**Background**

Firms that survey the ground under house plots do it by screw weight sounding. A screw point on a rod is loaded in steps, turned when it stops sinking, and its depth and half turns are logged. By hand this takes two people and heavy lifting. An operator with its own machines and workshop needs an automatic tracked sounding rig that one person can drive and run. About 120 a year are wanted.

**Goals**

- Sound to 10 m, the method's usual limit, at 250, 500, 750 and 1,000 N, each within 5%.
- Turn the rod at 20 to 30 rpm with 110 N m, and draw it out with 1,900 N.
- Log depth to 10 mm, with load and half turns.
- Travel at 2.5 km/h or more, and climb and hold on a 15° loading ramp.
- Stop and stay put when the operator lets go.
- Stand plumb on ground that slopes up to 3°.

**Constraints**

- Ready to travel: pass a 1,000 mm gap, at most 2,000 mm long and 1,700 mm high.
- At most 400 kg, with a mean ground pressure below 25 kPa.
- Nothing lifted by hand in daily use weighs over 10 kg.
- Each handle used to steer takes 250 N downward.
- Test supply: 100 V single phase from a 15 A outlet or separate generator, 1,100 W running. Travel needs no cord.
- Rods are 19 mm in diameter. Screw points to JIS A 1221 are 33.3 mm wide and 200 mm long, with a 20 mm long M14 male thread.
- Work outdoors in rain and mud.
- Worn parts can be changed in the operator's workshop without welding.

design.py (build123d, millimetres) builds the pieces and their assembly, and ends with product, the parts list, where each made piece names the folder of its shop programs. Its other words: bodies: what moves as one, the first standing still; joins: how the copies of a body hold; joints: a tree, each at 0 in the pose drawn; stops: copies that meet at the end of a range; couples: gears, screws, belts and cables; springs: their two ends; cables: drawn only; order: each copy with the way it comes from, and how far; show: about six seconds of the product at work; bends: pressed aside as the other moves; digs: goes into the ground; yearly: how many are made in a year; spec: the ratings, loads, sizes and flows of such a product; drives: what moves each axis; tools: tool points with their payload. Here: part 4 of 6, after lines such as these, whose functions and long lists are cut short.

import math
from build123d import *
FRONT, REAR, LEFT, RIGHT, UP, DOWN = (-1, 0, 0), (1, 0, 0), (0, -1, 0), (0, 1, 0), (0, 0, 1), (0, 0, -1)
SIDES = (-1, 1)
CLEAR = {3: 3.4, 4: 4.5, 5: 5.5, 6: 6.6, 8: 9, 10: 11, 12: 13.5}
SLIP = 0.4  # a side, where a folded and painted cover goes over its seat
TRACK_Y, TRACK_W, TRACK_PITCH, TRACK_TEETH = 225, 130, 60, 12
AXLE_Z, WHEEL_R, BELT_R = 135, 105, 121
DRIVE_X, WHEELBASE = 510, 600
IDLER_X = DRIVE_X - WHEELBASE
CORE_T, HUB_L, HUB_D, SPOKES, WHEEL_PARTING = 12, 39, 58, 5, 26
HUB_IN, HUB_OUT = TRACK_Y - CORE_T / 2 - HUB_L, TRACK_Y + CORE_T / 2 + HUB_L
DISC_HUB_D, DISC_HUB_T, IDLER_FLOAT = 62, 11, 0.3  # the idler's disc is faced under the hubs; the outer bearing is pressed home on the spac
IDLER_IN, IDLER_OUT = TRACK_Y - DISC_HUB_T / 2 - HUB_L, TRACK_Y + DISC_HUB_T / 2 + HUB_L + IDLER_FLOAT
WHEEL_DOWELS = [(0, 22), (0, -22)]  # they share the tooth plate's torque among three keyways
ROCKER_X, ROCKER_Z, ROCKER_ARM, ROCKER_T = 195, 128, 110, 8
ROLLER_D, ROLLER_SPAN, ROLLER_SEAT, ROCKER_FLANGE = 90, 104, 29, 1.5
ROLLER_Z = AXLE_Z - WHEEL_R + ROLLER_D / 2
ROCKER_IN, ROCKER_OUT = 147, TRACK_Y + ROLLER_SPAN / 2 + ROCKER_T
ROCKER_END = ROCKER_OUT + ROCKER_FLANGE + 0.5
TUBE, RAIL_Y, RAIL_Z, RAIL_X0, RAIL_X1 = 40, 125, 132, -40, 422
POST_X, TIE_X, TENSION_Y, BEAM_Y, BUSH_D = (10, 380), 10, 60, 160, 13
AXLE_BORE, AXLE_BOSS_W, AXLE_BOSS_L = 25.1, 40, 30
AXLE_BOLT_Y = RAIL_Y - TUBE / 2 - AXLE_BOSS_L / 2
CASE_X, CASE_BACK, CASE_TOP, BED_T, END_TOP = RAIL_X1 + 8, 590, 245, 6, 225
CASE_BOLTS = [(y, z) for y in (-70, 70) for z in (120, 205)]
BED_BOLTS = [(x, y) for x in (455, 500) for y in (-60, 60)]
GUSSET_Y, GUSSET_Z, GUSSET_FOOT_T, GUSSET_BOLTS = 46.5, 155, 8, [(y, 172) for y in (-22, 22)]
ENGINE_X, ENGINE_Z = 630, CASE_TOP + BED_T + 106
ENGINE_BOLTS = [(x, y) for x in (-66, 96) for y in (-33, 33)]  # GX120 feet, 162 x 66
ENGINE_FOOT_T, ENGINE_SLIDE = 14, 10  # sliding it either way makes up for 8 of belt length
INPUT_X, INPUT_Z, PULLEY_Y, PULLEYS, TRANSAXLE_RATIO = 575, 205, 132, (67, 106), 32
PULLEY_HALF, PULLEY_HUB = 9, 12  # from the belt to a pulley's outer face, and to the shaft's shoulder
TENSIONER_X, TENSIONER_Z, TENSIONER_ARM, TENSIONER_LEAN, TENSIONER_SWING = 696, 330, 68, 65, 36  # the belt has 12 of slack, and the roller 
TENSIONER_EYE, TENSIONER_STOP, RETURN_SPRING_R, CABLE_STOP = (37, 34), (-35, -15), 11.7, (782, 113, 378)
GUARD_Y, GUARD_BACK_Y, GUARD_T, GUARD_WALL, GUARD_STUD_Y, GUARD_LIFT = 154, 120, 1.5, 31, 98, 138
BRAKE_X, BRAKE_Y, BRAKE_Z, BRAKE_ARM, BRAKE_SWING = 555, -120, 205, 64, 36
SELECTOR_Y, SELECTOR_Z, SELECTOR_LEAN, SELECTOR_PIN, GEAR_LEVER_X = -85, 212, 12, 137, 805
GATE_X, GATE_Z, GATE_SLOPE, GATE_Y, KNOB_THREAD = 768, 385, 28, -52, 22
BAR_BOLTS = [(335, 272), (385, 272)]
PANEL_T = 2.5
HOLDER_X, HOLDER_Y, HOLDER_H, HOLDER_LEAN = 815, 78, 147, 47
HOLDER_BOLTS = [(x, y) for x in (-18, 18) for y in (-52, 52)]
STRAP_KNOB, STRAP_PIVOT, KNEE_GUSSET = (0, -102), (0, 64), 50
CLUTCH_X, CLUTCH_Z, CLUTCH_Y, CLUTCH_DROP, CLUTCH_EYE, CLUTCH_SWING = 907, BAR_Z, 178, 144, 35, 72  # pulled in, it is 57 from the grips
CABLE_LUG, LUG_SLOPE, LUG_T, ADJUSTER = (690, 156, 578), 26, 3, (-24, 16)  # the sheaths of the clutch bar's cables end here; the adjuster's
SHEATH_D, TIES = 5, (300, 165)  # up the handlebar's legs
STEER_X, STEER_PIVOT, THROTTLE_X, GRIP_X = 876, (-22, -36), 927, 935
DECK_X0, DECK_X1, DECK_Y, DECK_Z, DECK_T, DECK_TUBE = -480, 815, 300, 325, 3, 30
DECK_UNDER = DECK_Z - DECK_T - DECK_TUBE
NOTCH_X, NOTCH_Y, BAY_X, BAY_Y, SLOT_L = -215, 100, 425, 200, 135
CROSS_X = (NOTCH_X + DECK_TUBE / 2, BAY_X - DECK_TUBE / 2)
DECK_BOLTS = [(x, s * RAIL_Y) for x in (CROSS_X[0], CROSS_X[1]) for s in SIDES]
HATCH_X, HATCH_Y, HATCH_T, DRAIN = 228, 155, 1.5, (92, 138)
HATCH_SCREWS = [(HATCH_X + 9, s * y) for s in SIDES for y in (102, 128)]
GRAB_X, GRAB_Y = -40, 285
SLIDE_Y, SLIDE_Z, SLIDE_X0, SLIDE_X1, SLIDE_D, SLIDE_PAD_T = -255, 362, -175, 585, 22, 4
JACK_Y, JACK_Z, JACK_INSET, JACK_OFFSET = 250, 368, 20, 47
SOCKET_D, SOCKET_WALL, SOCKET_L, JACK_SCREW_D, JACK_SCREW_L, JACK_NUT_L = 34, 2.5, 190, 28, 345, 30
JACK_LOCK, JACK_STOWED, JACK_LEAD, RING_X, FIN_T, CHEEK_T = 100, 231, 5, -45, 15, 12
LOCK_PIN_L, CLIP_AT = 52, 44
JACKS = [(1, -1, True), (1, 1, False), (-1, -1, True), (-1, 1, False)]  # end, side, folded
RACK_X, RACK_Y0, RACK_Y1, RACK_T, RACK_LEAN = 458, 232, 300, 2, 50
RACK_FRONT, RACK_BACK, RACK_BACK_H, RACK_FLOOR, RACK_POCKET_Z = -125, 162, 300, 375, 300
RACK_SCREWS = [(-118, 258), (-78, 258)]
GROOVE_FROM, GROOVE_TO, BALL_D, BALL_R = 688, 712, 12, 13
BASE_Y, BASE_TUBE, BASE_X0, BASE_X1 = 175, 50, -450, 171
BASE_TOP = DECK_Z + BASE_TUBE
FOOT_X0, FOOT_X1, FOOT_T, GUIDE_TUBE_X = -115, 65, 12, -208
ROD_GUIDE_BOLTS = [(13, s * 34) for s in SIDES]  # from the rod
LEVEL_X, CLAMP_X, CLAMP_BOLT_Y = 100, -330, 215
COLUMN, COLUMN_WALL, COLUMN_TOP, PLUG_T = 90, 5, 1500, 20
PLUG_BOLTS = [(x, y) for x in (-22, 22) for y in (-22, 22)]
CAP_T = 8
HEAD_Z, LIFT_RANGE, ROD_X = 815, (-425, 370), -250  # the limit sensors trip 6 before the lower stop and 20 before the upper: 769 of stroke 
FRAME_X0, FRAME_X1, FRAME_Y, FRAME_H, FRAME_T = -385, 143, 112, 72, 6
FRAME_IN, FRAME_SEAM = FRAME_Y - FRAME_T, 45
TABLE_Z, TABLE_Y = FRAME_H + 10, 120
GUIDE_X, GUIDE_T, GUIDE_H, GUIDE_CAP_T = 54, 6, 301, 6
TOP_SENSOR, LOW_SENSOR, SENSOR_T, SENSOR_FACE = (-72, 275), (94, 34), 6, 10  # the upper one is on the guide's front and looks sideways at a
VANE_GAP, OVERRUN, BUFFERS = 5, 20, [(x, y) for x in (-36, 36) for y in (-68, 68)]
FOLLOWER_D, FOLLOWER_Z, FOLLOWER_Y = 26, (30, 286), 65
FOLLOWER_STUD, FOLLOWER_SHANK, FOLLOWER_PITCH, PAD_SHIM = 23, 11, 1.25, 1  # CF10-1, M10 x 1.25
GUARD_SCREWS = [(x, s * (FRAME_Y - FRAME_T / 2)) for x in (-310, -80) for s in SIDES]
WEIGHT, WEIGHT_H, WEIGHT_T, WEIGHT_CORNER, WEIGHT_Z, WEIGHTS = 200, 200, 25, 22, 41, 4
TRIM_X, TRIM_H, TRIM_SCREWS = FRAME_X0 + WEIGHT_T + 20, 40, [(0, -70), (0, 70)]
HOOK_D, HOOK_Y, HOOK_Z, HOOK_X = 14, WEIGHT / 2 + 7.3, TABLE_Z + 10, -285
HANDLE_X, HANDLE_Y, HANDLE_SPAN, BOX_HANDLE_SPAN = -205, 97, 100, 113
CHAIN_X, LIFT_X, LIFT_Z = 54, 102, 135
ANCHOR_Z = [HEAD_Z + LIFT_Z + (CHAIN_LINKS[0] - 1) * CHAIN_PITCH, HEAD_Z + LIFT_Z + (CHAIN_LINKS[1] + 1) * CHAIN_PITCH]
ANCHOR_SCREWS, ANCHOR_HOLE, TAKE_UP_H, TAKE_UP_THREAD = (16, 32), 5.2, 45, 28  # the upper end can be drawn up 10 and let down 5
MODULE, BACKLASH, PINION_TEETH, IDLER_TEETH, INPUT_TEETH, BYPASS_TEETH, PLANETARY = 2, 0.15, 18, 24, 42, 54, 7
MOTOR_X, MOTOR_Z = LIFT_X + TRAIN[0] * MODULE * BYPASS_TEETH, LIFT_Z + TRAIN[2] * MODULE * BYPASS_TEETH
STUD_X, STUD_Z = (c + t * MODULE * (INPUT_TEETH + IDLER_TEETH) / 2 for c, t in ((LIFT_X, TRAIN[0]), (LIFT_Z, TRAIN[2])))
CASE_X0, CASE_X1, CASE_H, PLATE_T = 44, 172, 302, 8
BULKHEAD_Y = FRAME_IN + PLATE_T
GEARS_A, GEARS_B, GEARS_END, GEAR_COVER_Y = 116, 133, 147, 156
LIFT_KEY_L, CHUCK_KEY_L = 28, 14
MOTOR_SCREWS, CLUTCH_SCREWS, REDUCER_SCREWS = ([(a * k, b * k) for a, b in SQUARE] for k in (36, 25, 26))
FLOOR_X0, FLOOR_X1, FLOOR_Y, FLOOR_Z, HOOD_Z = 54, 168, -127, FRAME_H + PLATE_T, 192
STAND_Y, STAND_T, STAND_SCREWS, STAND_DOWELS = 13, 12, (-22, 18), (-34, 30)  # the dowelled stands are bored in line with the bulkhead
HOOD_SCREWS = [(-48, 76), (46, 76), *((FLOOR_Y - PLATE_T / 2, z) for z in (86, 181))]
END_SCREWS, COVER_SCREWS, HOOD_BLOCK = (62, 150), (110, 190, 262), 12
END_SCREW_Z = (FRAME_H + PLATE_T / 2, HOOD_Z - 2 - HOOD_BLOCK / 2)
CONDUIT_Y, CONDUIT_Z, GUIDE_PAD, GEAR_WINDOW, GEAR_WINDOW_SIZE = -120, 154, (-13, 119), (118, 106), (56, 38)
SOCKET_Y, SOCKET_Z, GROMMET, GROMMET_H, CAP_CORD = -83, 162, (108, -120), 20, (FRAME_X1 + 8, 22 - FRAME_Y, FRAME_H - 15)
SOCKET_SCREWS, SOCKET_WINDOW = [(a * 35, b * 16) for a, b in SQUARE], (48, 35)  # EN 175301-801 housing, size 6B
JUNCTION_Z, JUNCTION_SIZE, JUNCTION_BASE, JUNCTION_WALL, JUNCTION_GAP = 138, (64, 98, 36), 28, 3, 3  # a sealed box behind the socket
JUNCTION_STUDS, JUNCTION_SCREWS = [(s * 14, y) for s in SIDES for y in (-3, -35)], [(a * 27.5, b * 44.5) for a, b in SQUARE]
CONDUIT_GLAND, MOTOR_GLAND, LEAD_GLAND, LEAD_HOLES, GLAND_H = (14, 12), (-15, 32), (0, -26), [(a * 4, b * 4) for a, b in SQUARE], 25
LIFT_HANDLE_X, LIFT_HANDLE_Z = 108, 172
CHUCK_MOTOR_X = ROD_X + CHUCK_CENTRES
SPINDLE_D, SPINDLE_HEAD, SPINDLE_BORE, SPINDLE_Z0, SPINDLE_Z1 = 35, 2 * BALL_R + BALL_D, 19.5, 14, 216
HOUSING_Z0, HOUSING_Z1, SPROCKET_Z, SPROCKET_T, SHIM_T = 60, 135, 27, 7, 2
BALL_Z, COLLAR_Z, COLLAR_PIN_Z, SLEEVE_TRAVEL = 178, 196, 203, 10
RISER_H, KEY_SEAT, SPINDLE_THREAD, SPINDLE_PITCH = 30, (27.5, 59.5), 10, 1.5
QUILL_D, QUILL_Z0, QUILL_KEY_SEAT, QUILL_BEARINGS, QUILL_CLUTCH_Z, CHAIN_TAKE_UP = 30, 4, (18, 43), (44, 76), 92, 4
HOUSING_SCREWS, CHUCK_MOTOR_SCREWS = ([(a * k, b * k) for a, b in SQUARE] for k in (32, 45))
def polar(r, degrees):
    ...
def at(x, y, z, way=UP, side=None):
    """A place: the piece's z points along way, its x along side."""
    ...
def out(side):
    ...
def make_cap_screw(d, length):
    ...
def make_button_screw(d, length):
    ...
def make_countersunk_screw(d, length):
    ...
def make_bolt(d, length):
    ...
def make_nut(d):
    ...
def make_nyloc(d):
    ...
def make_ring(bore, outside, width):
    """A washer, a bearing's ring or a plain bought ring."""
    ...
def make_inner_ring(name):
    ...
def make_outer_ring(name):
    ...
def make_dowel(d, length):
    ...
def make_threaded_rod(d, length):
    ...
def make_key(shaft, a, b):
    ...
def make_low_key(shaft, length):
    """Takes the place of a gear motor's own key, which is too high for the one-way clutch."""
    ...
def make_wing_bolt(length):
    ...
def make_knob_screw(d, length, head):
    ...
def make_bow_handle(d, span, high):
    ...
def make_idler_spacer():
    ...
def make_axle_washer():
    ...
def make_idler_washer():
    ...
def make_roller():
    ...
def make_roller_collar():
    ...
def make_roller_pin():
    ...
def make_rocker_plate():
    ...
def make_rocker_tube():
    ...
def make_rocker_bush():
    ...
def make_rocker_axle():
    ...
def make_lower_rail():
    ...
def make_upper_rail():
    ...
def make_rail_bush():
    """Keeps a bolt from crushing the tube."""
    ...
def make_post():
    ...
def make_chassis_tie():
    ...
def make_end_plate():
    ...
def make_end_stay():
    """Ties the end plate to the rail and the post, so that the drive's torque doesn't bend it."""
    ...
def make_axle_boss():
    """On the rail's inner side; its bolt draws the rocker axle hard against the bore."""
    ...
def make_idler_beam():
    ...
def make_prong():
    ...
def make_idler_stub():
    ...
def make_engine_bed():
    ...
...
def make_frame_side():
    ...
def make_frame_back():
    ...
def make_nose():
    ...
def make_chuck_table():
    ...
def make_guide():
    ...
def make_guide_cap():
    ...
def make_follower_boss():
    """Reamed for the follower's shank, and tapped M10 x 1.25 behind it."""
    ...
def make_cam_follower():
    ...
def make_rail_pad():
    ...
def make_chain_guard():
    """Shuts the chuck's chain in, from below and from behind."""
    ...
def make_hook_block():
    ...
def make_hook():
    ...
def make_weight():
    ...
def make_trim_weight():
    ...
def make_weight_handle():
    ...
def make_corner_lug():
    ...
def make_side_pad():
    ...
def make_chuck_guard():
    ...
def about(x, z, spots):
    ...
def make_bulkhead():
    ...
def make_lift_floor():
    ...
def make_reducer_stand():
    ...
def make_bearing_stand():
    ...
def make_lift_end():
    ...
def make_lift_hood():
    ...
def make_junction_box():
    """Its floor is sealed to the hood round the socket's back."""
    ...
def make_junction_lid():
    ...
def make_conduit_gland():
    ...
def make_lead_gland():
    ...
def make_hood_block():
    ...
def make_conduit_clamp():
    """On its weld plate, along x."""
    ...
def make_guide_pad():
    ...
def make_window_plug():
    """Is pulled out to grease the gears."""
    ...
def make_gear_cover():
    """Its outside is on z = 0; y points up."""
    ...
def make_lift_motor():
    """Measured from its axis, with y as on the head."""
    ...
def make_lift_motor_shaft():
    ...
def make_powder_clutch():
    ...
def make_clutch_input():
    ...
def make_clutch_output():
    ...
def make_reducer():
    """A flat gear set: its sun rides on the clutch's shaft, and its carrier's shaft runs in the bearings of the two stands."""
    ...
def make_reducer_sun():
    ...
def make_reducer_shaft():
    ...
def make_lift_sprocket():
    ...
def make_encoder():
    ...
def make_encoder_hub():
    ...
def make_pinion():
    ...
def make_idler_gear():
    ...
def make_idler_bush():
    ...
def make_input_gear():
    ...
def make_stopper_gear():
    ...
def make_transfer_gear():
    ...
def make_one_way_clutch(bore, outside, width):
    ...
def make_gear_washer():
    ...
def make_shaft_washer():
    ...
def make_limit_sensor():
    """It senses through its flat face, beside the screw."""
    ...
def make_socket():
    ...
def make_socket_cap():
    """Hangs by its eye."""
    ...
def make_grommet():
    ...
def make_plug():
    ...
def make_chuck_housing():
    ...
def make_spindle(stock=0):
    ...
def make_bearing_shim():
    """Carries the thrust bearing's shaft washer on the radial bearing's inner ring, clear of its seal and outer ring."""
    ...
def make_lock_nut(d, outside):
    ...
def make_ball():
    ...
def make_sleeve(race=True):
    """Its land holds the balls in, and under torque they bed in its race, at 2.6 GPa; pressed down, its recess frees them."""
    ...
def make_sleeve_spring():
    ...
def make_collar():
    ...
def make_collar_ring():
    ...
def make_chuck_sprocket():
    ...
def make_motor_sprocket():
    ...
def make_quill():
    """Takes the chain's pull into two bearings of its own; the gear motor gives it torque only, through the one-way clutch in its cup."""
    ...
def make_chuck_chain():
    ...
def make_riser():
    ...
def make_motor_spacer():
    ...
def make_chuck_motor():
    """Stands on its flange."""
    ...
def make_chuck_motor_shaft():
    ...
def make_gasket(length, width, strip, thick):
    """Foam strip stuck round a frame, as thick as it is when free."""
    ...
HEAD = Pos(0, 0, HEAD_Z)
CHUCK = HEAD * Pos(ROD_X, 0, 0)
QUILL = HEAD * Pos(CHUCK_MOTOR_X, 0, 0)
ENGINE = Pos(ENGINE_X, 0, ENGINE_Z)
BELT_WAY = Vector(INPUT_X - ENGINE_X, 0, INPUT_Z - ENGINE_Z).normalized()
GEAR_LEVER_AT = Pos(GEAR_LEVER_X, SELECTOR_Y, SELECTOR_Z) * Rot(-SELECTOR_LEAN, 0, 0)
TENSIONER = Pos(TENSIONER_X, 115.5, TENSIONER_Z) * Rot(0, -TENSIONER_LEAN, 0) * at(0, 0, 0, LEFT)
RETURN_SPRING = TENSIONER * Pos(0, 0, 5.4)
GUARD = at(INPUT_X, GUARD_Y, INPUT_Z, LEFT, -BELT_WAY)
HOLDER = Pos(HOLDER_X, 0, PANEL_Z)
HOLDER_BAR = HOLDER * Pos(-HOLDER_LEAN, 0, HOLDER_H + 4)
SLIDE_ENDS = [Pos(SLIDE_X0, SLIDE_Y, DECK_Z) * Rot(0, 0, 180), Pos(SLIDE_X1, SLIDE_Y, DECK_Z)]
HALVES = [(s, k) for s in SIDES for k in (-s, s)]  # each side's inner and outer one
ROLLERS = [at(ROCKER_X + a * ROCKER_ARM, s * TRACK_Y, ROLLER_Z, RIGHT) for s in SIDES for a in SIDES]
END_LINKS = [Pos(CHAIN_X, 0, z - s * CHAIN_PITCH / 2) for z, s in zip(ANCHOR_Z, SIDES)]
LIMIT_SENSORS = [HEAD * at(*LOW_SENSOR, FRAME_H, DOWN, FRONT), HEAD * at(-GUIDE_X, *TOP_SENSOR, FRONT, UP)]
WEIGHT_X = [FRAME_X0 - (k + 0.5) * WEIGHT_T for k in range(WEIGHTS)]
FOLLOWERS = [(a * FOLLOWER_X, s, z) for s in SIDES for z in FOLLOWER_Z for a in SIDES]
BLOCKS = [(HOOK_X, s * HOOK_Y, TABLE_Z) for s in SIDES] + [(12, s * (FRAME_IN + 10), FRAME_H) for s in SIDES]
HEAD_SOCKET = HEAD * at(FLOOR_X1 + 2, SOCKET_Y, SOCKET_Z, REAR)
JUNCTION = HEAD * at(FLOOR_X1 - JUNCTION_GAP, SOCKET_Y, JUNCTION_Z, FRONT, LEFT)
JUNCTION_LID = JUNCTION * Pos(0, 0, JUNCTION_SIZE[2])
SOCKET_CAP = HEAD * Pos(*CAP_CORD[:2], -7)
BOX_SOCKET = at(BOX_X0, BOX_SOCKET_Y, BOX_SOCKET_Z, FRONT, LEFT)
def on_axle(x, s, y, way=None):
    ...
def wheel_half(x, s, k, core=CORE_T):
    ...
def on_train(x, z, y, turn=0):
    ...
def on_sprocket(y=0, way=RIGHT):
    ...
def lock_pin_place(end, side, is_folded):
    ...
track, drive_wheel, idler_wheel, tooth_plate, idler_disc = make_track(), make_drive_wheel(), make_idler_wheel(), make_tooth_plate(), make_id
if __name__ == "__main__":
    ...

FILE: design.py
    rod, bow_handle, socket, plug = make_rod(), make_bow_handle(12, HANDLE_SPAN, 40), make_socket(), make_plug()

    def many(piece, places):
        return [place * piece for place in places]

    assembly = Compound(children=[
        *many(make_lower_rail(), [at(RAIL_X0, s * RAIL_Y, RAIL_Z, REAR, UP) for s in SIDES]),  # Lower rail
        *many(make_upper_rail(), [at(NOTCH_X, s * RAIL_Y, DECK_UNDER - TUBE / 2, REAR, UP) for s in SIDES]),  # Upper rail
        *many(make_rail_bush(), [place for s in SIDES for place in [*(Pos(x, s * RAIL_Y, DECK_UNDER - TUBE) for x in CROSS_X), *(at(x, s * RAIL_Y - TUBE / 2, z, RIGHT) for x, z in BAR_BOLTS)]]),  # Rail bush
        *many(make_post(), [at(x, s * RAIL_Y, RAIL_Z + TUBE / 2, UP, out(-s)) for s in SIDES for x in POST_X]),  # Post
        at(TIE_X, TUBE / 2 - RAIL_Y, RAIL_Z, RIGHT, UP) * make_chassis_tie(),  # Chassis tie-1
        Location() * make_end_plate(),  # End plate-1
        *many(make_end_stay(), [Pos(0, s * (RAIL_Y - 11), 0) for s in SIDES]),  # End stay
        at(ROCKER_X, 0, ROCKER_Z, RIGHT) * make_rocker_axle(),  # Rocker axle-1
        *many(make_axle_boss(), [at(ROCKER_X, s * (RAIL_Y - TUBE / 2), ROCKER_Z, out(-s)) for s in SIDES]),  # Axle boss
        *many(make_bolt(8, 20), [at(ROCKER_X - AXLE_BOSS_W / 2, s * AXLE_BOLT_Y, ROCKER_Z, FRONT) for s in SIDES]),  # Axle boss bolt
        at(IDLER_X, -BEAM_Y, AXLE_Z, RIGHT) * make_idler_beam(),  # Idler beam-1
        *many(make_prong(), [at(IDLER_X + TUBE / 2, s * RAIL_Y, RAIL_Z, REAR) for s in SIDES]),  # Prong
        *many(make_idler_stub(), [on_axle(IDLER_X, s, BEAM_Y) for s in SIDES]),  # Idler stub
        *many(make_nut(12), [at(IDLER_X + TUBE / 2, s * TENSION_Y, AXLE_Z, REAR) for s in SIDES]),  # Tension nut
        *many(make_bolt(12, 120), [at(TIE_X - TUBE / 2 - 120, s * TENSION_Y, AXLE_Z, FRONT) for s in SIDES]),  # Tension screw
        *many(make_nut(12), [at(IDLER_X - TUBE / 2, s * TENSION_Y, AXLE_Z, FRONT) for s in SIDES]),  # Tension lock nut
        Pos(DRIVE_X, 0, AXLE_Z) * make_transaxle(),  # Transaxle-1
        *many(make_drive_axle(), [on_axle(DRIVE_X, s, 0) for s in SIDES]),  # Drive axle
        at(INPUT_X, 0, INPUT_Z, RIGHT) * make_input_shaft(),  # Input shaft-1
        Pos(BRAKE_X, BRAKE_Y, BRAKE_Z) * make_brake_arm(),  # Brake arm-1
        *many(make_bolt(10, 25), [at(RAIL_X1, y, z, FRONT) for y, z in CASE_BOLTS]),  # Transaxle bolt
        *many(drive_wheel, [wheel_half(DRIVE_X, s, k) for s, k in HALVES]),  # Drive wheel half
        *many(tooth_plate, [on_axle(DRIVE_X, s, TRACK_Y - CORE_T / 2) for s in SIDES]),  # Tooth plate
        *many(idler_wheel, [wheel_half(IDLER_X, s, k, DISC_HUB_T) for s, k in HALVES]),  # Idler wheel half
        *many(idler_disc, [on_axle(IDLER_X, s, TRACK_Y - CORE_T / 2) for s in SIDES]),  # Idler disc
        *many(make_dowel(6, 36), [on_axle(x, s, TRACK_Y - 18) * Pos(*spot) for x in (IDLER_X, DRIVE_X) for s in SIDES for spot in WHEEL_DOWELS]),  # Wheel dowel
        *many(make_outer_ring("6004"), [on_axle(IDLER_X, s, y) for s in SIDES for y in (IDLER_IN, IDLER_OUT - 12)]),  # Idler bearing outer ring
        *many(make_inner_ring("6004"), [on_axle(IDLER_X, s, y) for s in SIDES for y in (IDLER_IN, IDLER_OUT - 12)]),  # Idler bearing inner ring
        *many(make_idler_spacer(), [on_axle(IDLER_X, s, IDLER_IN + 12) for s in SIDES]),  # Idler spacer
        *many(make_idler_washer(), [on_axle(IDLER_X, s, IDLER_OUT) for s in SIDES]),  # Idler washer
        *many(make_axle_washer(), [on_axle(DRIVE_X, s, HUB_OUT) for s in SIDES] + [at(ROCKER_X, s * ROCKER_END, ROCKER_Z, out(s)) for s in SIDES]),  # Axle washer
        *many(make_bolt(10, 20), [on_axle(x, s, y + 4) for x, y in ((DRIVE_X, HUB_OUT), (IDLER_X, IDLER_OUT)) for s in SIDES] + [at(ROCKER_X, s * (ROCKER_END + 4), ROCKER_Z, out(s)) for s in SIDES]),  # Axle bolt
        *many(make_rocker_plate(), [at(ROCKER_X, s * TRACK_Y + k * ROLLER_SPAN / 2, ROCKER_Z, out(k), (-k, 0, 0)) for s, k in HALVES]),  # Rocker plate
        *many(make_rocker_tube(), [at(ROCKER_X, s * ROCKER_IN, ROCKER_Z, out(s)) for s in SIDES]),  # Rocker tube
        *many(make_rocker_bush(), [at(ROCKER_X, s * y, ROCKER_Z, out(k * s)) for s in SIDES for y, k in ((ROCKER_IN, 1), (ROCKER_OUT, -1))]),  # Rocker bush
        *many(make_roller(), ROLLERS),  # Roller
        *many(make_outer_ring("6004"), [place * at(0, 0, k * ROLLER_SEAT, (0, 0, k)) for place in ROLLERS for k in SIDES]),  # Roller bearing outer ring
        *many(make_inner_ring("6004"), [place * at(0, 0, k * ROLLER_SEAT, (0, 0, k)) for place in ROLLERS for k in SIDES]),  # Roller bearing inner ring
        *many(make_roller_collar(), [place * at(0, 0, k * (ROLLER_SEAT + 12), (0, 0, k)) for place in ROLLERS for k in SIDES]),  # Roller collar
        *many(make_roller_pin(), ROLLERS),  # Roller pin
        *many(make_bolt(10, 20), [at(ROCKER_X + a * ROCKER_ARM, s * TRACK_Y + k * (ROLLER_SPAN / 2 + ROCKER_T), ROLLER_Z, out(k)) for s, k in HALVES for a in SIDES]),  # Roller bolt
        *many(track, [Pos((DRIVE_X + IDLER_X) / 2, s * TRACK_Y, AXLE_Z) for s in SIDES]),  # Track

        Pos(0, 0, CASE_TOP) * make_engine_bed(),  # Engine bed-1
        *many(make_bed_gusset(), [Pos(0, s * GUSSET_Y, 0) for s in SIDES]),  # Bed gusset
        Location() * make_gusset_foot(),  # Gusset foot-1
        *many(make_bolt(10, 25), [at(CASE_BACK + GUSSET_FOOT_T, y, z, REAR) for y, z in GUSSET_BOLTS]),  # Gusset bolt
        Location() * make_cable_stop(),  # Cable stop-1
        Pos(0, 0, CASE_TOP - 9.5) * make_bumper(),  # Bumper-1
        Pos(GATE_X, GATE_Y, CASE_TOP + BED_T) * make_gear_gate(),  # Gear gate-1
        Pos(TENSIONER_X, 88, TENSIONER_Z) * make_tensioner_post(),  # Tensioner post-1
        Location() * make_guard_post(),  # Guard post-1
        *many(make_bolt(8, 20), [at(x, y, CASE_TOP + BED_T) for x, y in BED_BOLTS]),  # Bed bolt
        ENGINE * make_engine(),  # Engine-1
        ENGINE * at(0, 0, 0, RIGHT) * make_crankshaft(),  # Crankshaft-1
        ENGINE * make_fan_cover(),  # Fan cover-1
        ENGINE * make_starter_grip(),  # Starter grip-1
        ENGINE * make_fuel_tank(),  # Fuel tank-1
        ENGINE * make_air_cleaner(),  # Air cleaner-1
        ENGINE * make_muffler(),  # Muffler-1
        *many(make_ring(8.4, 16, 1.6), [at(ENGINE_X + x, y, CASE_TOP, DOWN) for x, y in ENGINE_BOLTS]),  # Engine washer
        *many(make_bolt(8, 35), [at(ENGINE_X + x, y, CASE_TOP - 1.6, DOWN) for x, y in ENGINE_BOLTS]),  # Engine bolt
        *many(make_nyloc(8), [Pos(ENGINE_X + x, y, CASE_TOP + BED_T + ENGINE_FOOT_T) for x, y in ENGINE_BOLTS]),  # Engine nut
        at(ENGINE_X, PULLEY_Y, ENGINE_Z, RIGHT) * make_pulley(PULLEYS[0]),  # Engine pulley-1
        at(INPUT_X, PULLEY_Y, INPUT_Z, RIGHT) * make_pulley(PULLEYS[1]),  # Input pulley-1
        *many(make_shaft_washer(), [at(x, PULLEY_Y + PULLEY_HALF, z, RIGHT) for x, z in ((ENGINE_X, ENGINE_Z), (INPUT_X, INPUT_Z))]),  # Shaft washer
        *many(make_button_screw(8, 16), [at(x, PULLEY_Y + PULLEY_HALF + 3, z, RIGHT) for x, z in ((ENGINE_X, ENGINE_Z), (INPUT_X, INPUT_Z))]),  # Shaft screw
        at(ENGINE_X, PULLEY_Y, ENGINE_Z, RIGHT, BELT_WAY) * make_v_belt(),  # V-belt-1
        *many(make_threaded_rod(8, 35), [at(x, GUARD_STUD_Y, z, LEFT) for x, z in GUARD_POSTS]),  # Guard stud
        *many(make_guard_collar(), [at(x, 110, z, RIGHT) for x, z in GUARD_POSTS]),  # Guard collar
        GUARD * Pos(0, 0, GUARD_Y - GUARD_BACK_Y) * make_guard_back(),  # Guard back-1
        *many(make_guard_spacer(), [at(x, GUARD_BACK_Y, z, RIGHT) for x, z in GUARD_POSTS]),  # Guard spacer
        GUARD * make_belt_guard(),  # Belt guard-1
        *many(make_bolt(8, 12), [at(x, GUARD_Y, z, RIGHT) for x, z in GUARD_POSTS]),  # Guard bolt
        TENSIONER * make_tensioner_arm(),  # Tensioner arm-1
        TENSIONER * make_tensioner_hub(),  # Tensioner hub-1
        RETURN_SPRING * make_return_spring(),  # Return spring-1
        at(TENSIONER_X, 116, TENSIONER_Z, RIGHT) * make_shoulder_screw(16),  # Tensioner pivot-1
        TENSIONER * Pos(*TENSIONER_STOP, -0.5) * make_dowel(6, 28),  # Tensioner stop-1
        TENSIONER * at(-TENSIONER_ARM, 0, 0, DOWN) * make_tension_roller(),  # Tension roller-1
        GEAR_LEVER_AT * at(DRIVE_X - GEAR_LEVER_X, 0, 0, REAR, UP) * make_selector(),  # Selector shaft-1
        GEAR_LEVER_AT * at(DRIVE_X + SELECTOR_PIN - GEAR_LEVER_X, -9, 0, RIGHT) * make_dowel(4, 18),  # Selector pin-1
        GEAR_LEVER_AT * make_gear_lever(),  # Gear lever-1
        GEAR_LEVER_AT * at(*GEAR_LEVER[-1], Vector(GEAR_LEVER[-1]) - Vector(GEAR_LEVER[-2]), RIGHT) * make_gear_knob(),  # Gear knob-1

        Location() * make_handlebar(),  # Handlebar-1
        *many(make_bar_foot(), [Pos(0, y, 0) for y in (TUBE / 2 - RAIL_Y, RAIL_Y - TUBE / 2 - 6)]),  # Handlebar foot
        *many(make_bolt(8, 55), [at(x, s * (RAIL_Y + TUBE / 2), z, out(s)) for s in SIDES for x, z in BAR_BOLTS]),  # Handlebar bolt
        *many(make_nut(8), [at(x, s * (RAIL_Y - TUBE / 2 - 6), z, out(-s)) for s in SIDES for x, z in BAR_BOLTS]),  # Handlebar nut
        Location() * make_bar_panel(),  # Handlebar panel-1
        *many(make_knee_gusset(), [on_knee(s) for s in SIDES]),  # Knee gusset
        *many(make_cable_lug(), [on_lug(s) for s in SIDES]),  # Cable lug
        *many(make_cable_adjuster(), [on_lug(s) for s in SIDES]),  # Cable adjuster
        *many(make_nut(6), [on_lug(s) * place for s in SIDES for place in (at(0, 0, -LUG_T, DOWN), at(0, 0, 0))]),  # Adjuster nut
        *many(make_cable_tie(), [on_leg(along, s) for s in SIDES for along in TIES]),  # Cable tie
        HOLDER * make_holder_base(),  # Holder base-1
        *many(make_holder_upright(), [HOLDER * Pos(0, s * HOLDER_Y, 4) for s in SIDES]),  # Holder upright
        HOLDER * at(-15, 3 - HOLDER_Y, 51, RIGHT, UP) * make_holder_tube(),  # Holder tube-1
        HOLDER_BAR * make_holder_bar(),  # Holder bar-1
        HOLDER_BAR * Pos(0, 0, 4) * make_holder_strap(),  # Holder strap-1
        HOLDER_BAR * Pos(*STRAP_KNOB, 7) * make_strap_knob(),  # Strap knob-1
        *many(make_bolt(6, 16), [HOLDER * Pos(x, y, 4) for x, y in HOLDER_BOLTS] + [HOLDER_BAR * Pos(*STRAP_PIVOT, 7)]),  # Holder bolt
        *many(make_nut(6), [HOLDER * at(x, y, -PANEL_T, DOWN) for x, y in HOLDER_BOLTS] + [HOLDER_BAR * at(x, y, 0, DOWN) for x, y in (STRAP_PIVOT, STRAP_KNOB)]),  # Holder nut
        *many(make_clutch_bush(), [at(CLUTCH_X, s * (CLUTCH_Y - 0.4), CLUTCH_Z, out(s)) for s in SIDES]),  # Clutch bush
        *many(make_nyloc(6), [at(CLUTCH_X, s * (CLUTCH_Y + 34.3), CLUTCH_Z, out(s)) for s in SIDES]),  # Clutch nut
        *many(make_clutch_arm(), [Pos(CLUTCH_X, s * (CLUTCH_Y + 2), CLUTCH_Z) for s in SIDES]),  # Clutch arm
        at(CLUTCH_X, -CLUTCH_Y, CLUTCH_Z - CLUTCH_DROP, RIGHT, UP) * make_clutch_tube(),  # Clutch tube-1
        *many(make_bolt(6, 45), [at(CLUTCH_X, s * (CLUTCH_Y - 2.4), CLUTCH_Z, out(-s)) for s in SIDES]),  # Clutch pivot
        *many(make_lever_bracket(), [on_bar(STEER_X, s) for s in SIDES]),  # Lever bracket
        *many(make_steering_lever(), [on_bar(STEER_X, s) * Pos(STEER_PIVOT[0], 0, STEER_PIVOT[1]) for s in SIDES]),  # Steering lever
        on_bar(THROTTLE_X, 1) * make_throttle(),  # Throttle-1
        *many(make_grip(), [on_bar(GRIP_X, s) for s in SIDES]),  # Grip

        Location() * make_deck_plate(),  # Deck plate-1
        Pos(0, 0, DECK_Z) * make_deck_hatch(),  # Deck hatch-1
        *many(make_button_screw(4, 10), [Pos(x, y, DECK_Z + HATCH_T) for x, y in HATCH_SCREWS]),  # Hatch screw
        *many(make_nut(4), [at(x, y, DECK_Z - DECK_T, DOWN) for x, y in HATCH_SCREWS]),  # Hatch nut
        *many(make_side_tube(), [at(DECK_X0 + 2 * DECK_T, s * (DECK_Y - DECK_TUBE / 2), DECK_UNDER + DECK_TUBE / 2, REAR, UP) for s in SIDES]),  # Side tube
        *many(make_cross_tube(), [at(x, DECK_TUBE - DECK_Y, DECK_UNDER + DECK_TUBE / 2, RIGHT, UP) for x in CROSS_X]),  # Cross tube
        *many(make_bay_tube(), [at(BAY_X, s * (BAY_Y + DECK_TUBE / 2), DECK_UNDER + DECK_TUBE / 2, REAR, UP) for s in SIDES]),  # Bay tube
        *many(make_clamp_tube(), [at(NOTCH_X, s * (BAY_Y + DECK_TUBE / 2), DECK_UNDER + DECK_TUBE / 2, FRONT, UP) for s in SIDES]),  # Clamp tube
        *many(make_deck_bush(), [Pos(x, y, DECK_UNDER) for x, y in DECK_BOLTS + [(CLAMP_X, s * CLAMP_BOLT_Y) for s in SIDES]]),  # Deck bush
        *many(make_notch_tube(), [at(NOTCH_X, s * (NOTCH_Y + DECK_TUBE / 2), DECK_UNDER + DECK_TUBE / 2, FRONT, UP) for s in SIDES]),  # Notch tube
        *many(make_tie_down_lug(), [Pos(x, s * (DECK_Y + 3), DECK_UNDER) for x in (DECK_X1 - 53, DECK_X0 + 53) for s in SIDES]),  # Tie-down lug
        Pos(GRAB_X, GRAB_Y, DECK_Z) * make_grab_rail(),  # Grab rail-1
        *many(make_bracket_pad(), SLIDE_ENDS),  # Bracket pad
        *many(make_slide_bracket(), SLIDE_ENDS),  # Slide bracket
        at(SLIDE_X0, SLIDE_Y, SLIDE_Z, REAR) * make_slide_bar(),  # Slide bar-1
        *many(make_bolt(8, 20), [at(SLIDE_X0 - 6, SLIDE_Y, SLIDE_Z, FRONT), at(SLIDE_X1 + 6, SLIDE_Y, SLIDE_Z, REAR)]),  # Slide bolt
        *many(make_base_stop(), [Pos(BASE_X1, s * BASE_Y, DECK_Z) for s in SIDES]),  # Base stop
        *many(make_bolt(8, 85), [at(x, y, DECK_Z + HATCH_T * (x > HATCH_X)) for x, y in DECK_BOLTS]),  # Deck bolt
        *many(make_nut(8), [at(x, y, DECK_UNDER - TUBE, DOWN) for x, y in DECK_BOLTS]),  # Deck nut
        *many(make_cheek(), [jack_pivot(e, s) * Pos(0, y, 0) for e, s, _ in JACKS for y in (-FIN_T / 2 - 0.5 - CHEEK_T, FIN_T / 2 + 0.5)]),  # Cheek
        *many(make_ring_post(), [jack_pivot(e, s) * Pos(RING_X, 0, 0) for e, s, _ in JACKS]),  # Ring post
        *many(make_stow_ring(), [jack_pivot(e, s) * at(RING_X - 15, 0, JACK_OFFSET, REAR, UP) for e, s, _ in JACKS]),  # Stow ring
        *many(make_nut(8), [jack_pivot(e, s) * Pos(RING_X, 0, JACK_OFFSET + SOCKET_D / 2) for e, s, _ in JACKS]),  # Ring nut
        *many(make_wing_bolt(12), [jack_pivot(e, s) * Pos(RING_X, 0, JACK_OFFSET + JACK_SCREW_D / 2 + 12) for e, s, _ in JACKS]),  # Ring wing bolt
        *many(make_jack_fin(), [jack_place(*j) for j in JACKS]),  # Jack fin
        *many(make_jack_socket(), [jack_place(*j) * Pos(JACK_OFFSET, 0, -SOCKET_L) for j in JACKS]),  # Jack socket
        *many(make_jack_screw(), [jack_place(*j) * Pos(JACK_OFFSET, 0, -JACK_STOWED if j[2] else 6 - JACK_Z) for j in JACKS]),  # Jack screw
        *many(make_jack_nut(), [jack_place(*j) * Pos(JACK_OFFSET, 0, -SOCKET_L - JACK_NUT_L) * Rot(0, 0, -50) for j in JACKS]),  # Jack nut
        *many(make_bolt(12, 55), [jack_pivot(e, s) * at(0, -e * s * (FIN_T / 2 + 0.5 + CHEEK_T), 0, out(-e * s)) for e, s, _ in JACKS]),  # Jack pivot
        *many(make_nyloc(12), [jack_pivot(e, s) * at(0, e * s * (FIN_T / 2 + 0.5 + CHEEK_T), 0, out(e * s)) for e, s, _ in JACKS]),  # Jack pivot nut
        *many(make_lock_pin(), [lock_pin_place(*j) for j in JACKS]),  # Lock pin
        *many(make_pin_clip(), [lock_pin_place(*j) * Pos(0, 0, -CLIP_AT) for j in JACKS]),  # Pin clip
        *many(make_rack_side(), [Pos(RACK_X, y, DECK_Z) for y in (RACK_Y0, RACK_Y1 - RACK_T)]),  # Rack side
        Pos(RACK_X, RACK_Y0 + RACK_T, DECK_Z) * make_rack_shell(),  # Rack shell-1
        on_rack(0, 1, RACK_Y0 + RACK_T) * make_rack_divider(),  # Rack divider-1
        on_rack(0, RACK_BACK, RACK_Y0 + RACK_T) * make_rack_back(),  # Rack back-1
        Pos(RACK_X, 0, DECK_Z + RACK_T) * make_rack_foot(),  # Rack foot-1
        *many(make_cap_screw(8, 16), [at(RACK_X + x, y, DECK_Z - DECK_T, DOWN) for x, y in RACK_SCREWS]),  # Rack screw
        *many(make_edge_trim(215), [on_mouth(RACK_MOUTHS[0], y, 26) for y in (RACK_Y0 + RACK_T / 2, RACK_Y1 - RACK_T / 2)]),  # Long edge trim
        *many(make_edge_trim(105), [on_mouth(RACK_MOUTHS[1], y, 7) for y in (RACK_Y0 + RACK_T / 2, RACK_Y1 - RACK_T / 2)]),  # Short edge trim
        on_rack(RACK_BACK_H, RACK_BACK + RACK_T / 2, RACK_Y0 + RACK_T + 1) * Rot(0, 0, 90) * make_edge_trim(RACK_WIDTH - 2),  # Mouth trim-1

        *many(make_base_tube(), [at(BASE_X0, s * BASE_Y, DECK_Z + BASE_TUBE / 2, REAR, UP) for s in SIDES]),  # Base tube
        *many(make_base_tie(), [at(x, BASE_TUBE / 2 - BASE_Y, z, RIGHT, UP) for x, z in ((FOOT_X0 + 15, BASE_TOP - FOOT_T - 15), (FOOT_X1 - 15, BASE_TOP - FOOT_T - 15), (GUIDE_TUBE_X, BASE_TOP - 18))]),  # Base tie
        Pos(0, 0, BASE_TOP) * make_foot_plate(),  # Foot plate-1

        Pos(ROD_X, 0, BASE_TOP - 15) * make_rod_guide(),  # Rod guide-1
        *many(make_rod_guide_lug(), [Pos(ROD_X + x, y, BASE_TOP - 15) for x, y in ROD_GUIDE_BOLTS]),  # Rod guide lug
        *many(make_bolt(8, 20), [Pos(ROD_X + x, y, BASE_TOP - 9) for x, y in ROD_GUIDE_BOLTS]),  # Rod guide bolt
        *many(make_nut(12), [Pos(LEVEL_X, s * BASE_Y, BASE_TOP) for s in SIDES]),  # Levelling nut
        *many(make_eye_boss(), [Pos(CLAMP_X, s * BASE_Y, DECK_Z) for s in SIDES]),  # Eye boss
        Pos(COLUMN / 2, LOW_SENSOR[1] - 1, HEAD_Z + FRAME_H + LIFT_RANGE[0]) * make_head_stop(),  # Head stop-1
        *many(make_knob_screw(12, 100, 36), [Pos(LEVEL_X, s * BASE_Y, DECK_Z + 100) for s in SIDES]),  # Levelling screw
        *many(make_base_clamp(), [at(CLAMP_X, s * BASE_Y, DECK_Z, UP, (s, 0, 0)) for s in SIDES]),  # Base clamp
        *many(make_bolt(8, 50), [Pos(CLAMP_X, s * CLAMP_BOLT_Y, DECK_Z + 4) for s in SIDES]),  # Clamp bolt
        *many(make_nut(8), [at(CLAMP_X, s * CLAMP_BOLT_Y, DECK_UNDER, DOWN) for s in SIDES]),  # Clamp nut
        *many(make_eye_bolt(), [Pos(CLAMP_X, s * BASE_Y, BASE_TOP + 4) for s in SIDES]),  # Eye bolt
        Pos(0, 0, BASE_TOP) * make_column(),  # Column-1
        *many(make_column_rail(), [at(0, s * COLUMN / 2, BASE_TOP + 2, UP, (s, 0, 0)) for s in SIDES]),  # Column rail
        Location() * make_chain_strip(),  # Chain strip-1
        *many(make_column_plug(), [Pos(0, 0, z) for z in (BASE_TOP, COLUMN_TOP - PLUG_T)]),  # Column plug
        Pos(0, 0, COLUMN_TOP) * make_column_cap(),  # Column cap-1
        *many(make_bolt(12, 30), [at(x, y, BASE_TOP - FOOT_T, DOWN) for x, y in PLUG_BOLTS] + [at(x, y, COLUMN_TOP + CAP_T) for x, y in PLUG_BOLTS]),  # Column bolt
        *many(make_buffer(), [at(x, y, COLUMN_TOP, DOWN) for x, y in BUFFERS]),  # Buffer
        Pos(-GUIDE_X - SENSOR_T - VANE_GAP, TOP_SENSOR[0], COLUMN_TOP) * make_limit_vane(),  # Limit vane-1
        at(CHAIN_X, 0, ANCHOR_Z[0], DOWN) * make_chain_anchor(),  # Chain anchor-1
        *many(make_cap_screw(5, 16), [at(CHAIN_X + 2, 0, ANCHOR_Z[0] - d, REAR) for d in ANCHOR_SCREWS]),  # Anchor screw
        Pos(CHAIN_X, 0, ANCHOR_Z[1]) * make_chain_take_up(),  # Chain take-up-1
        Pos(CHAIN_X, 0, COLUMN_TOP + CAP_T) * make_bolt(8, 85),  # Take-up bolt-1
        at(CHAIN_X, 0, COLUMN_TOP, DOWN) * make_nut(8),  # Take-up nut-1
        Pos(CHAIN_X, 0, HEAD_Z + LIFT_Z) * make_lift_chain(),  # Lift chain-1
        *many(make_chain_pin(), END_LINKS),  # Chain pin
        *many(make_link_plate(), END_LINKS),  # Link plate
        *many(make_link_clip(), END_LINKS),  # Link clip

        *many(make_frame_side(), [HEAD * Pos(0, s * (FRAME_Y - FRAME_T / 2), 0) for s in SIDES]),  # Frame side
        HEAD * make_frame_back(),  # Frame back-1
        HEAD * Pos(FRAME_X0, 0, 0) * make_nose(),  # Nose-1
        HEAD * make_chuck_table(),  # Chuck table-1
        *many(make_guide(), [HEAD * Rot(0, 0, a) for a in (180, 0)]),  # Guide
        HEAD * Pos(0, 0, GUIDE_H) * make_guide_cap(),  # Guide cap-1
        *many(make_follower_boss(), [HEAD * at(x, s * FOLLOWER_Y, z, out(s)) for x, s, z in FOLLOWERS]),  # Follower boss
        *many(make_cam_follower(), [HEAD * at(x, s * FOLLOWER_Y, z, out(s)) for x, s, z in FOLLOWERS]),  # Cam follower
        *many(make_cap_screw(10, 16), [HEAD * at(x, s * FRAME_IN, z, out(s)) for x, s, z in FOLLOWERS]),  # Follower screw
        *many(make_ring(CLEAR[6], 26, PAD_SHIM), [HEAD * at(0, s * (FRAME_IN - GUIDE_T), z, out(-s)) for s in SIDES for z in FOLLOWER_Z]),  # Pad shim
        *many(make_rail_pad(), [HEAD * at(0, s * (FRAME_IN - GUIDE_T - PAD_SHIM), z, out(-s)) for s in SIDES for z in FOLLOWER_Z]),  # Rail pad
        *many(make_cap_screw(6, 20), [HEAD * at(0, s * (FRAME_IN - GUIDE_T - 14.5), z, out(-s)) for s in SIDES for z in FOLLOWER_Z]),  # Pad screw
        HEAD * make_chain_guard(),  # Chain guard-1
        *many(make_cap_screw(3, 8), [HEAD * at(x, y, -1.5, DOWN) for x, y in GUARD_SCREWS]),  # Guard screw
        *many(make_hook_block(), [HEAD * Pos(*spot) for spot in BLOCKS]),  # Hook block
        *many(make_knob_screw(6, 16, 19), [HEAD * Pos(x, y, z + HOOK_Z - TABLE_Z + HOOK_D / 2 + 16) for x, y, z in BLOCKS]),  # Block knob
        *many(make_hook(), [HEAD * Pos(HOOK_X, s * HOOK_Y, HOOK_Z) for s in SIDES]),  # Hook
        *many(make_weight(), [HEAD * Pos(x, 0, 0) for x in WEIGHT_X]),  # Weight
        *many(make_weight_handle(), [HEAD * at(x, s * WEIGHT / 2, 0, UP, (s, 0, 0)) for x in WEIGHT_X for s in SIDES]),  # Weight handle
        HEAD * at(TRIM_X, 0, FRAME_H, LEFT) * make_trim_weight(),  # Trim weight-1
        *many(make_countersunk_screw(8, 25), [HEAD * Pos(x, y, TABLE_Z) for x, y in about(TRIM_X, 0, TRIM_SCREWS)]),  # Trim screw
        *many(make_corner_lug(), [HEAD * Pos(FRAME_X1, s * (FRAME_Y - 22), FRAME_H) for s in SIDES]),  # Corner lug
        HEAD * make_side_pad(),  # Side pad-1
        CHUCK * make_chuck_guard(),  # Chuck guard-1
        *many(bow_handle, [HEAD * Pos(HANDLE_X, s * HANDLE_Y, TABLE_Z) for s in SIDES] + [HEAD * at(LIFT_HANDLE_X, FLOOR_Y - PLATE_T, LIFT_HANDLE_Z, LEFT), HEAD * at(LIFT_HANDLE_X, GEAR_COVER_Y, LIFT_HANDLE_Z + 16, RIGHT)]),  # Head handle
        *many(make_cap_screw(6, 20), [HEAD * at(HANDLE_X + a * HANDLE_SPAN / 2, s * HANDLE_Y, FRAME_H, DOWN) for s in SIDES for a in SIDES] + [HEAD * at(LIFT_HANDLE_X + a * HANDLE_SPAN / 2, FLOOR_Y, LIFT_HANDLE_Z, RIGHT) for a in SIDES]),  # Handle screw
        *many(make_button_screw(6, 12), [HEAD * at(LIFT_HANDLE_X + a * HANDLE_SPAN / 2, GEAR_COVER_Y - 1.5, LIFT_HANDLE_Z + 16, LEFT) for a in SIDES]),  # Cover handle screw

        HEAD * make_bulkhead(),  # Bulkhead-1
        HEAD * make_lift_floor(),  # Lift floor-1
        HEAD * Pos(MOTOR_X, 0, MOTOR_Z) * make_lift_motor(),  # Lift motor-1
        on_train(MOTOR_X, MOTOR_Z, 0) * make_lift_motor_shaft(),  # Lift motor shaft-1
        on_train(MOTOR_X, MOTOR_Z, GEARS_A + 1) * make_low_key(20, LIFT_KEY_L),  # Lift key-1
        HEAD * at(LIFT_X, 0, LIFT_Z, RIGHT) * make_powder_clutch(),  # Powder clutch-1
        on_train(LIFT_X, LIFT_Z, 0) * make_clutch_input(),  # Clutch input-1
        on_train(LIFT_X, LIFT_Z, 0) * make_clutch_output(),  # Clutch output-1
        *many(make_countersunk_screw(6, 16), [HEAD * at(x, BULKHEAD_Y, z, RIGHT) for x, z in about(MOTOR_X, MOTOR_Z, MOTOR_SCREWS) + about(LIFT_X, LIFT_Z, CLUTCH_SCREWS)]),  # Bulkhead screw
        on_sprocket() * make_reducer(),  # Reducer-1
        on_train(LIFT_X, LIFT_Z, 0) * make_reducer_sun(),  # Reducer sun-1
        on_sprocket() * make_reducer_shaft(),  # Reducer shaft-1
        HEAD * Pos(LIFT_X, STAND_Y, LIFT_Z) * make_reducer_stand(),  # Reducer stand-1
        on_sprocket(STAND_Y) * make_outer_ring("6906"),  # Reducer bearing outer ring-1
        on_sprocket(STAND_Y) * make_inner_ring("6906"),  # Reducer bearing inner ring-1
        *many(make_countersunk_screw(6, 25), [HEAD * at(x, STAND_Y, z, LEFT) for x, z in about(LIFT_X, LIFT_Z, REDUCER_SCREWS)]),  # Reducer screw
        HEAD * Pos(LIFT_X, -STAND_Y - STAND_T, LIFT_Z) * make_bearing_stand(),  # Bearing stand-1
        *many(make_cap_screw(6, 20), [HEAD * at(LIFT_X + x, s * (STAND_Y + STAND_T / 2), FRAME_H, DOWN) for s in SIDES for x in STAND_SCREWS]),  # Stand screw
        *many(make_dowel(5, 16), [HEAD * Pos(LIFT_X + x, s * (STAND_Y + STAND_T / 2), FRAME_H) for s in SIDES for x in STAND_DOWELS]),  # Stand dowel
        on_sprocket() * make_lift_sprocket(),  # Lift sprocket-1
        on_sprocket(-STAND_Y, LEFT) * make_outer_ring("6004"),  # Sprocket bearing outer ring-1
        on_sprocket(-STAND_Y, LEFT) * make_inner_ring("6004"),  # Sprocket bearing inner ring-1
        on_sprocket(-STAND_Y - STAND_T, LEFT) * make_encoder(),  # Encoder-1
        on_sprocket(-STAND_Y - STAND_T, LEFT) * make_encoder_hub(),  # Encoder hub-1
        *many(make_cap_screw(4, 10), [HEAD * at(LIFT_X + s * 32, -STAND_Y - STAND_T - 3, LIFT_Z, LEFT) for s in SIDES]),  # Encoder screw
        on_train(MOTOR_X, MOTOR_Z, GEARS_A) * make_pinion(),  # Pinion-1
        on_train(STUD_X, STUD_Z, GEARS_A, 180 / IDLER_TEETH) * make_idler_gear(),  # Idler gear-1
        on_train(STUD_X, STUD_Z, GEARS_A) * make_outer_ring("6201"),  # Gear bearing outer ring-1
        on_train(STUD_X, STUD_Z, GEARS_A) * make_inner_ring("6201"),  # Gear bearing inner ring-1
        on_train(STUD_X, STUD_Z, GEARS_A) * make_idler_bush(),  # Idler bush-1
        on_train(STUD_X, STUD_Z, GEARS_A + 10) * make_ring(6.4, 18, 1.6),  # Idler gear washer-1
        on_train(STUD_X, STUD_Z, GEARS_A + 11.6) * make_button_screw(6, 20),  # Idler gear screw-1
        on_train(LIFT_X, LIFT_Z, GEARS_A) * make_input_gear(),  # Input gear-1
        on_train(MOTOR_X, MOTOR_Z, GEARS_B, 180 / BYPASS_TEETH) * make_stopper_gear(),  # Stopper gear-1
        on_train(MOTOR_X, MOTOR_Z, GEARS_B) * make_one_way_clutch(20, 47, 14),  # Lift one-way clutch-1
        on_train(LIFT_X, LIFT_Z, GEARS_B) * make_transfer_gear(),  # Transfer gear-1
        *many(make_gear_washer(), [on_train(x, z, GEARS_END) for x, z in ((MOTOR_X, MOTOR_Z), (LIFT_X, LIFT_Z))]),  # Gear washer
        *many(make_button_screw(5, 12), [on_train(x, z, GEARS_END + 3) for x, z in ((MOTOR_X, MOTOR_Z), (LIFT_X, LIFT_Z))]),  # Gear screw
        HEAD * at((CASE_X0 + CASE_X1) / 2, GEAR_COVER_Y, (CASE_H + FRAME_H) / 2, LEFT) * make_gear_cover(),  # Gear cover-1
        HEAD * at(GEAR_WINDOW[0], GEAR_COVER_Y, GEAR_WINDOW[1], LEFT) * make_window_plug(),  # Window plug-1
        *many(make_button_screw(4, 8), [HEAD * at(x, FRAME_IN + PLATE_T / 2, z, way) for x, way in ((CASE_X0 - 1.5 - SLIP, FRONT), (CASE_X1 + 1.5 + SLIP, REAR)) for z in COVER_SCREWS]),  # Cover screw
        HEAD * make_lift_end(),  # Lift end plate-1
        *many(make_button_screw(4, 16), [HEAD * at(x, FLOOR_Y - PLATE_T, z, LEFT) for z in END_SCREW_Z for x in END_SCREWS]),  # End plate screw
        HEAD * make_lift_hood(),  # Lift hood-1
        *many(make_hood_block(), [HEAD * at(x, FLOOR_Y, END_SCREW_Z[1], RIGHT) for x in END_SCREWS]),  # Hood block
        HEAD * Pos(0, CONDUIT_Y, CONDUIT_Z) * make_conduit_clamp(),  # Conduit clamp-1
        HEAD * at(GUIDE_PAD[0], -FRAME_IN, GUIDE_PAD[1], LEFT) * make_guide_pad(),  # Guide pad-1
        *many(make_button_screw(4, 8), [HEAD * at(FLOOR_X1 + 2, y, z, REAR) for y, z in HOOD_SCREWS]),  # Hood screw
        HEAD * Pos(*GROMMET, HOOD_Z) * make_grommet(),  # Grommet-1
        *many(make_dowel(4, 12), [JUNCTION * Pos(*spot, -JUNCTION_GAP - 2) for spot in JUNCTION_STUDS]),  # Junction stud
        *many(make_ring(4.3, 8, JUNCTION_GAP), [JUNCTION * Pos(*spot, -JUNCTION_GAP) for spot in JUNCTION_STUDS]),  # Junction spacer
        JUNCTION * make_junction_box(),  # Junction box-1
        JUNCTION * at(0, 0, 0, DOWN) * make_gasket(JUNCTION_SIZE[0] - 4, JUNCTION_SIZE[1] - 2, 6, 1.5 * JUNCTION_GAP),  # Junction gasket-1
        *many(make_nut(4), [JUNCTION * Pos(*spot, JUNCTION_WALL) for spot in JUNCTION_STUDS]),  # Junction nut
        JUNCTION * make_junction_lid(),  # Junction lid-1
        *many(make_button_screw(4, 16), [JUNCTION_LID * Pos(*spot) for spot in JUNCTION_SCREWS]),  # Junction screw
        JUNCTION_LID * Pos(*CONDUIT_GLAND) * make_conduit_gland(),  # Conduit gland-1
        JUNCTION_LID * Pos(*LEAD_GLAND) * make_lead_gland(),  # Lead gland-1
        *many(make_ring(20, 26, 5), [JUNCTION_LID * at(*spot, -JUNCTION_WALL, DOWN) for spot in (CONDUIT_GLAND, LEAD_GLAND)]),  # Large gland nut
        SOCKET_CAP * make_socket_cap(),  # Socket cap-1
        *many(make_limit_sensor(), LIMIT_SENSORS),  # Limit sensor
        *many(make_button_screw(4, 12), [place * Pos(0, 0, SENSOR_T) for place in LIMIT_SENSORS]),  # Limit sensor screw
        *many(socket, [HEAD_SOCKET, BOX_SOCKET]),  # Socket
        *many(plug, [HEAD_SOCKET, BOX_SOCKET]),  # Plug
        *many(make_button_screw(4, 8), [place * Pos(x, y, 4) for place in (HEAD_SOCKET, BOX_SOCKET) for x, y in SOCKET_SCREWS]),  # Socket screw

        CHUCK * make_chuck_housing(),  # Chuck housing-1
        *many(make_cap_screw(6, 16), [CHUCK * Pos(x, y, TABLE_Z + 8) for x, y in HOUSING_SCREWS]),  # Housing screw
        CHUCK * make_spindle(),  # Spindle-1
        *many(make_outer_ring("6907"), [CHUCK * Pos(0, 0, z) for z in (HOUSING_Z0, HOUSING_Z1 - 10)]),  # Spindle bearing outer ring
        *many(make_inner_ring("6907"), [CHUCK * Pos(0, 0, z) for z in (HOUSING_Z0, HOUSING_Z1 - 10)]),  # Spindle bearing inner ring
        *many(make_bearing_shim(), [CHUCK * Pos(0, 0, z) for z in (HOUSING_Z0 + 10, HOUSING_Z1 - 10 - SHIM_T)]),  # Bearing shim
        *many(make_ring(37, 52, 6), [CHUCK * Pos(0, 0, z) for z in (HOUSING_Z0 + 16 + SHIM_T, HOUSING_Z1 - 22 - SHIM_T)]),  # Thrust bearing housing washer
        *many(make_ring(SPINDLE_D, 52, 6), [CHUCK * Pos(0, 0, z) for z in (HOUSING_Z0 + 10 + SHIM_T, HOUSING_Z1 - 16 - SHIM_T)]),  # Thrust bearing shaft washer
        CHUCK * make_key(SPINDLE_D, *KEY_SEAT),  # Spindle key-1
        CHUCK * make_chuck_sprocket(),  # Chuck sprocket-1
        CHUCK * Pos(0, 0, SPROCKET_Z - 12) * make_lock_nut(SPINDLE_D, 52),  # Lock nut-1
        *many(make_ball(), [CHUCK * Pos(*polar(BALL_R, 120 * k), BALL_Z) for k in range(3)]),  # Ball
        CHUCK * Pos(0, 0, HOUSING_Z1 + 5) * make_sleeve_spring(),  # Sleeve spring-1
        CHUCK * make_sleeve(),  # Sleeve-1
        CHUCK * make_collar(),  # Collar-1
        *many(make_dowel(4, 26), [CHUCK * at(-13, s * SPINDLE_D / 2, COLLAR_PIN_Z, REAR) for s in SIDES]),  # Collar pin
        CHUCK * Pos(0, 0, COLLAR_PIN_Z) * make_collar_ring(),  # Collar ring-1
        QUILL * make_riser(),  # Motor riser-1
        *many(make_outer_ring("6907"), [QUILL * Pos(0, 0, z) for z in QUILL_BEARINGS]),  # Quill bearing outer ring
        *many(make_inner_ring("6907"), [QUILL * Pos(0, 0, z) for z in QUILL_BEARINGS]),  # Quill bearing inner ring
        QUILL * make_quill(),  # Quill-1
        QUILL * make_key(QUILL_D, *QUILL_KEY_SEAT),  # Quill key-1
        QUILL * Pos(0, 0, QUILL_Z0 + 1) * make_lock_nut(QUILL_D, 45),  # Quill nut-1
        *many(make_motor_spacer(), [HEAD * Pos(CHUCK_MOTOR_X + x, y, TABLE_Z) for x, y in CHUCK_MOTOR_SCREWS]),  # Motor spacer
        HEAD * Pos(CHUCK_MOTOR_X, 0, TABLE_Z + RISER_H) * make_chuck_motor(),  # Chuck motor-1
        QUILL * make_chuck_motor_shaft(),  # Chuck motor shaft-1
        QUILL * Pos(0, 0, QUILL_CLUTCH_Z + 0.5) * make_low_key(25, CHUCK_KEY_L),  # Chuck key-1
        *many(make_cap_screw(8, 65), [QUILL * Pos(x, y, TABLE_Z + RISER_H + 12) for x, y in CHUCK_MOTOR_SCREWS]),  # Chuck motor screw
        *many(make_nyloc(8), [QUILL * at(x, y, FRAME_H, DOWN) for x, y in CHUCK_MOTOR_SCREWS]),  # Chuck motor nut
        QUILL * make_motor_sprocket(),  # Motor sprocket-1
        QUILL * Pos(0, 0, QUILL_CLUTCH_Z) * make_one_way_clutch(25, 52, 15),  # Chuck one-way clutch-1
        CHUCK * Pos(0, 0, SPROCKET_Z + SPROCKET_T / 2) * make_chuck_chain(),  # Chuck chain-1
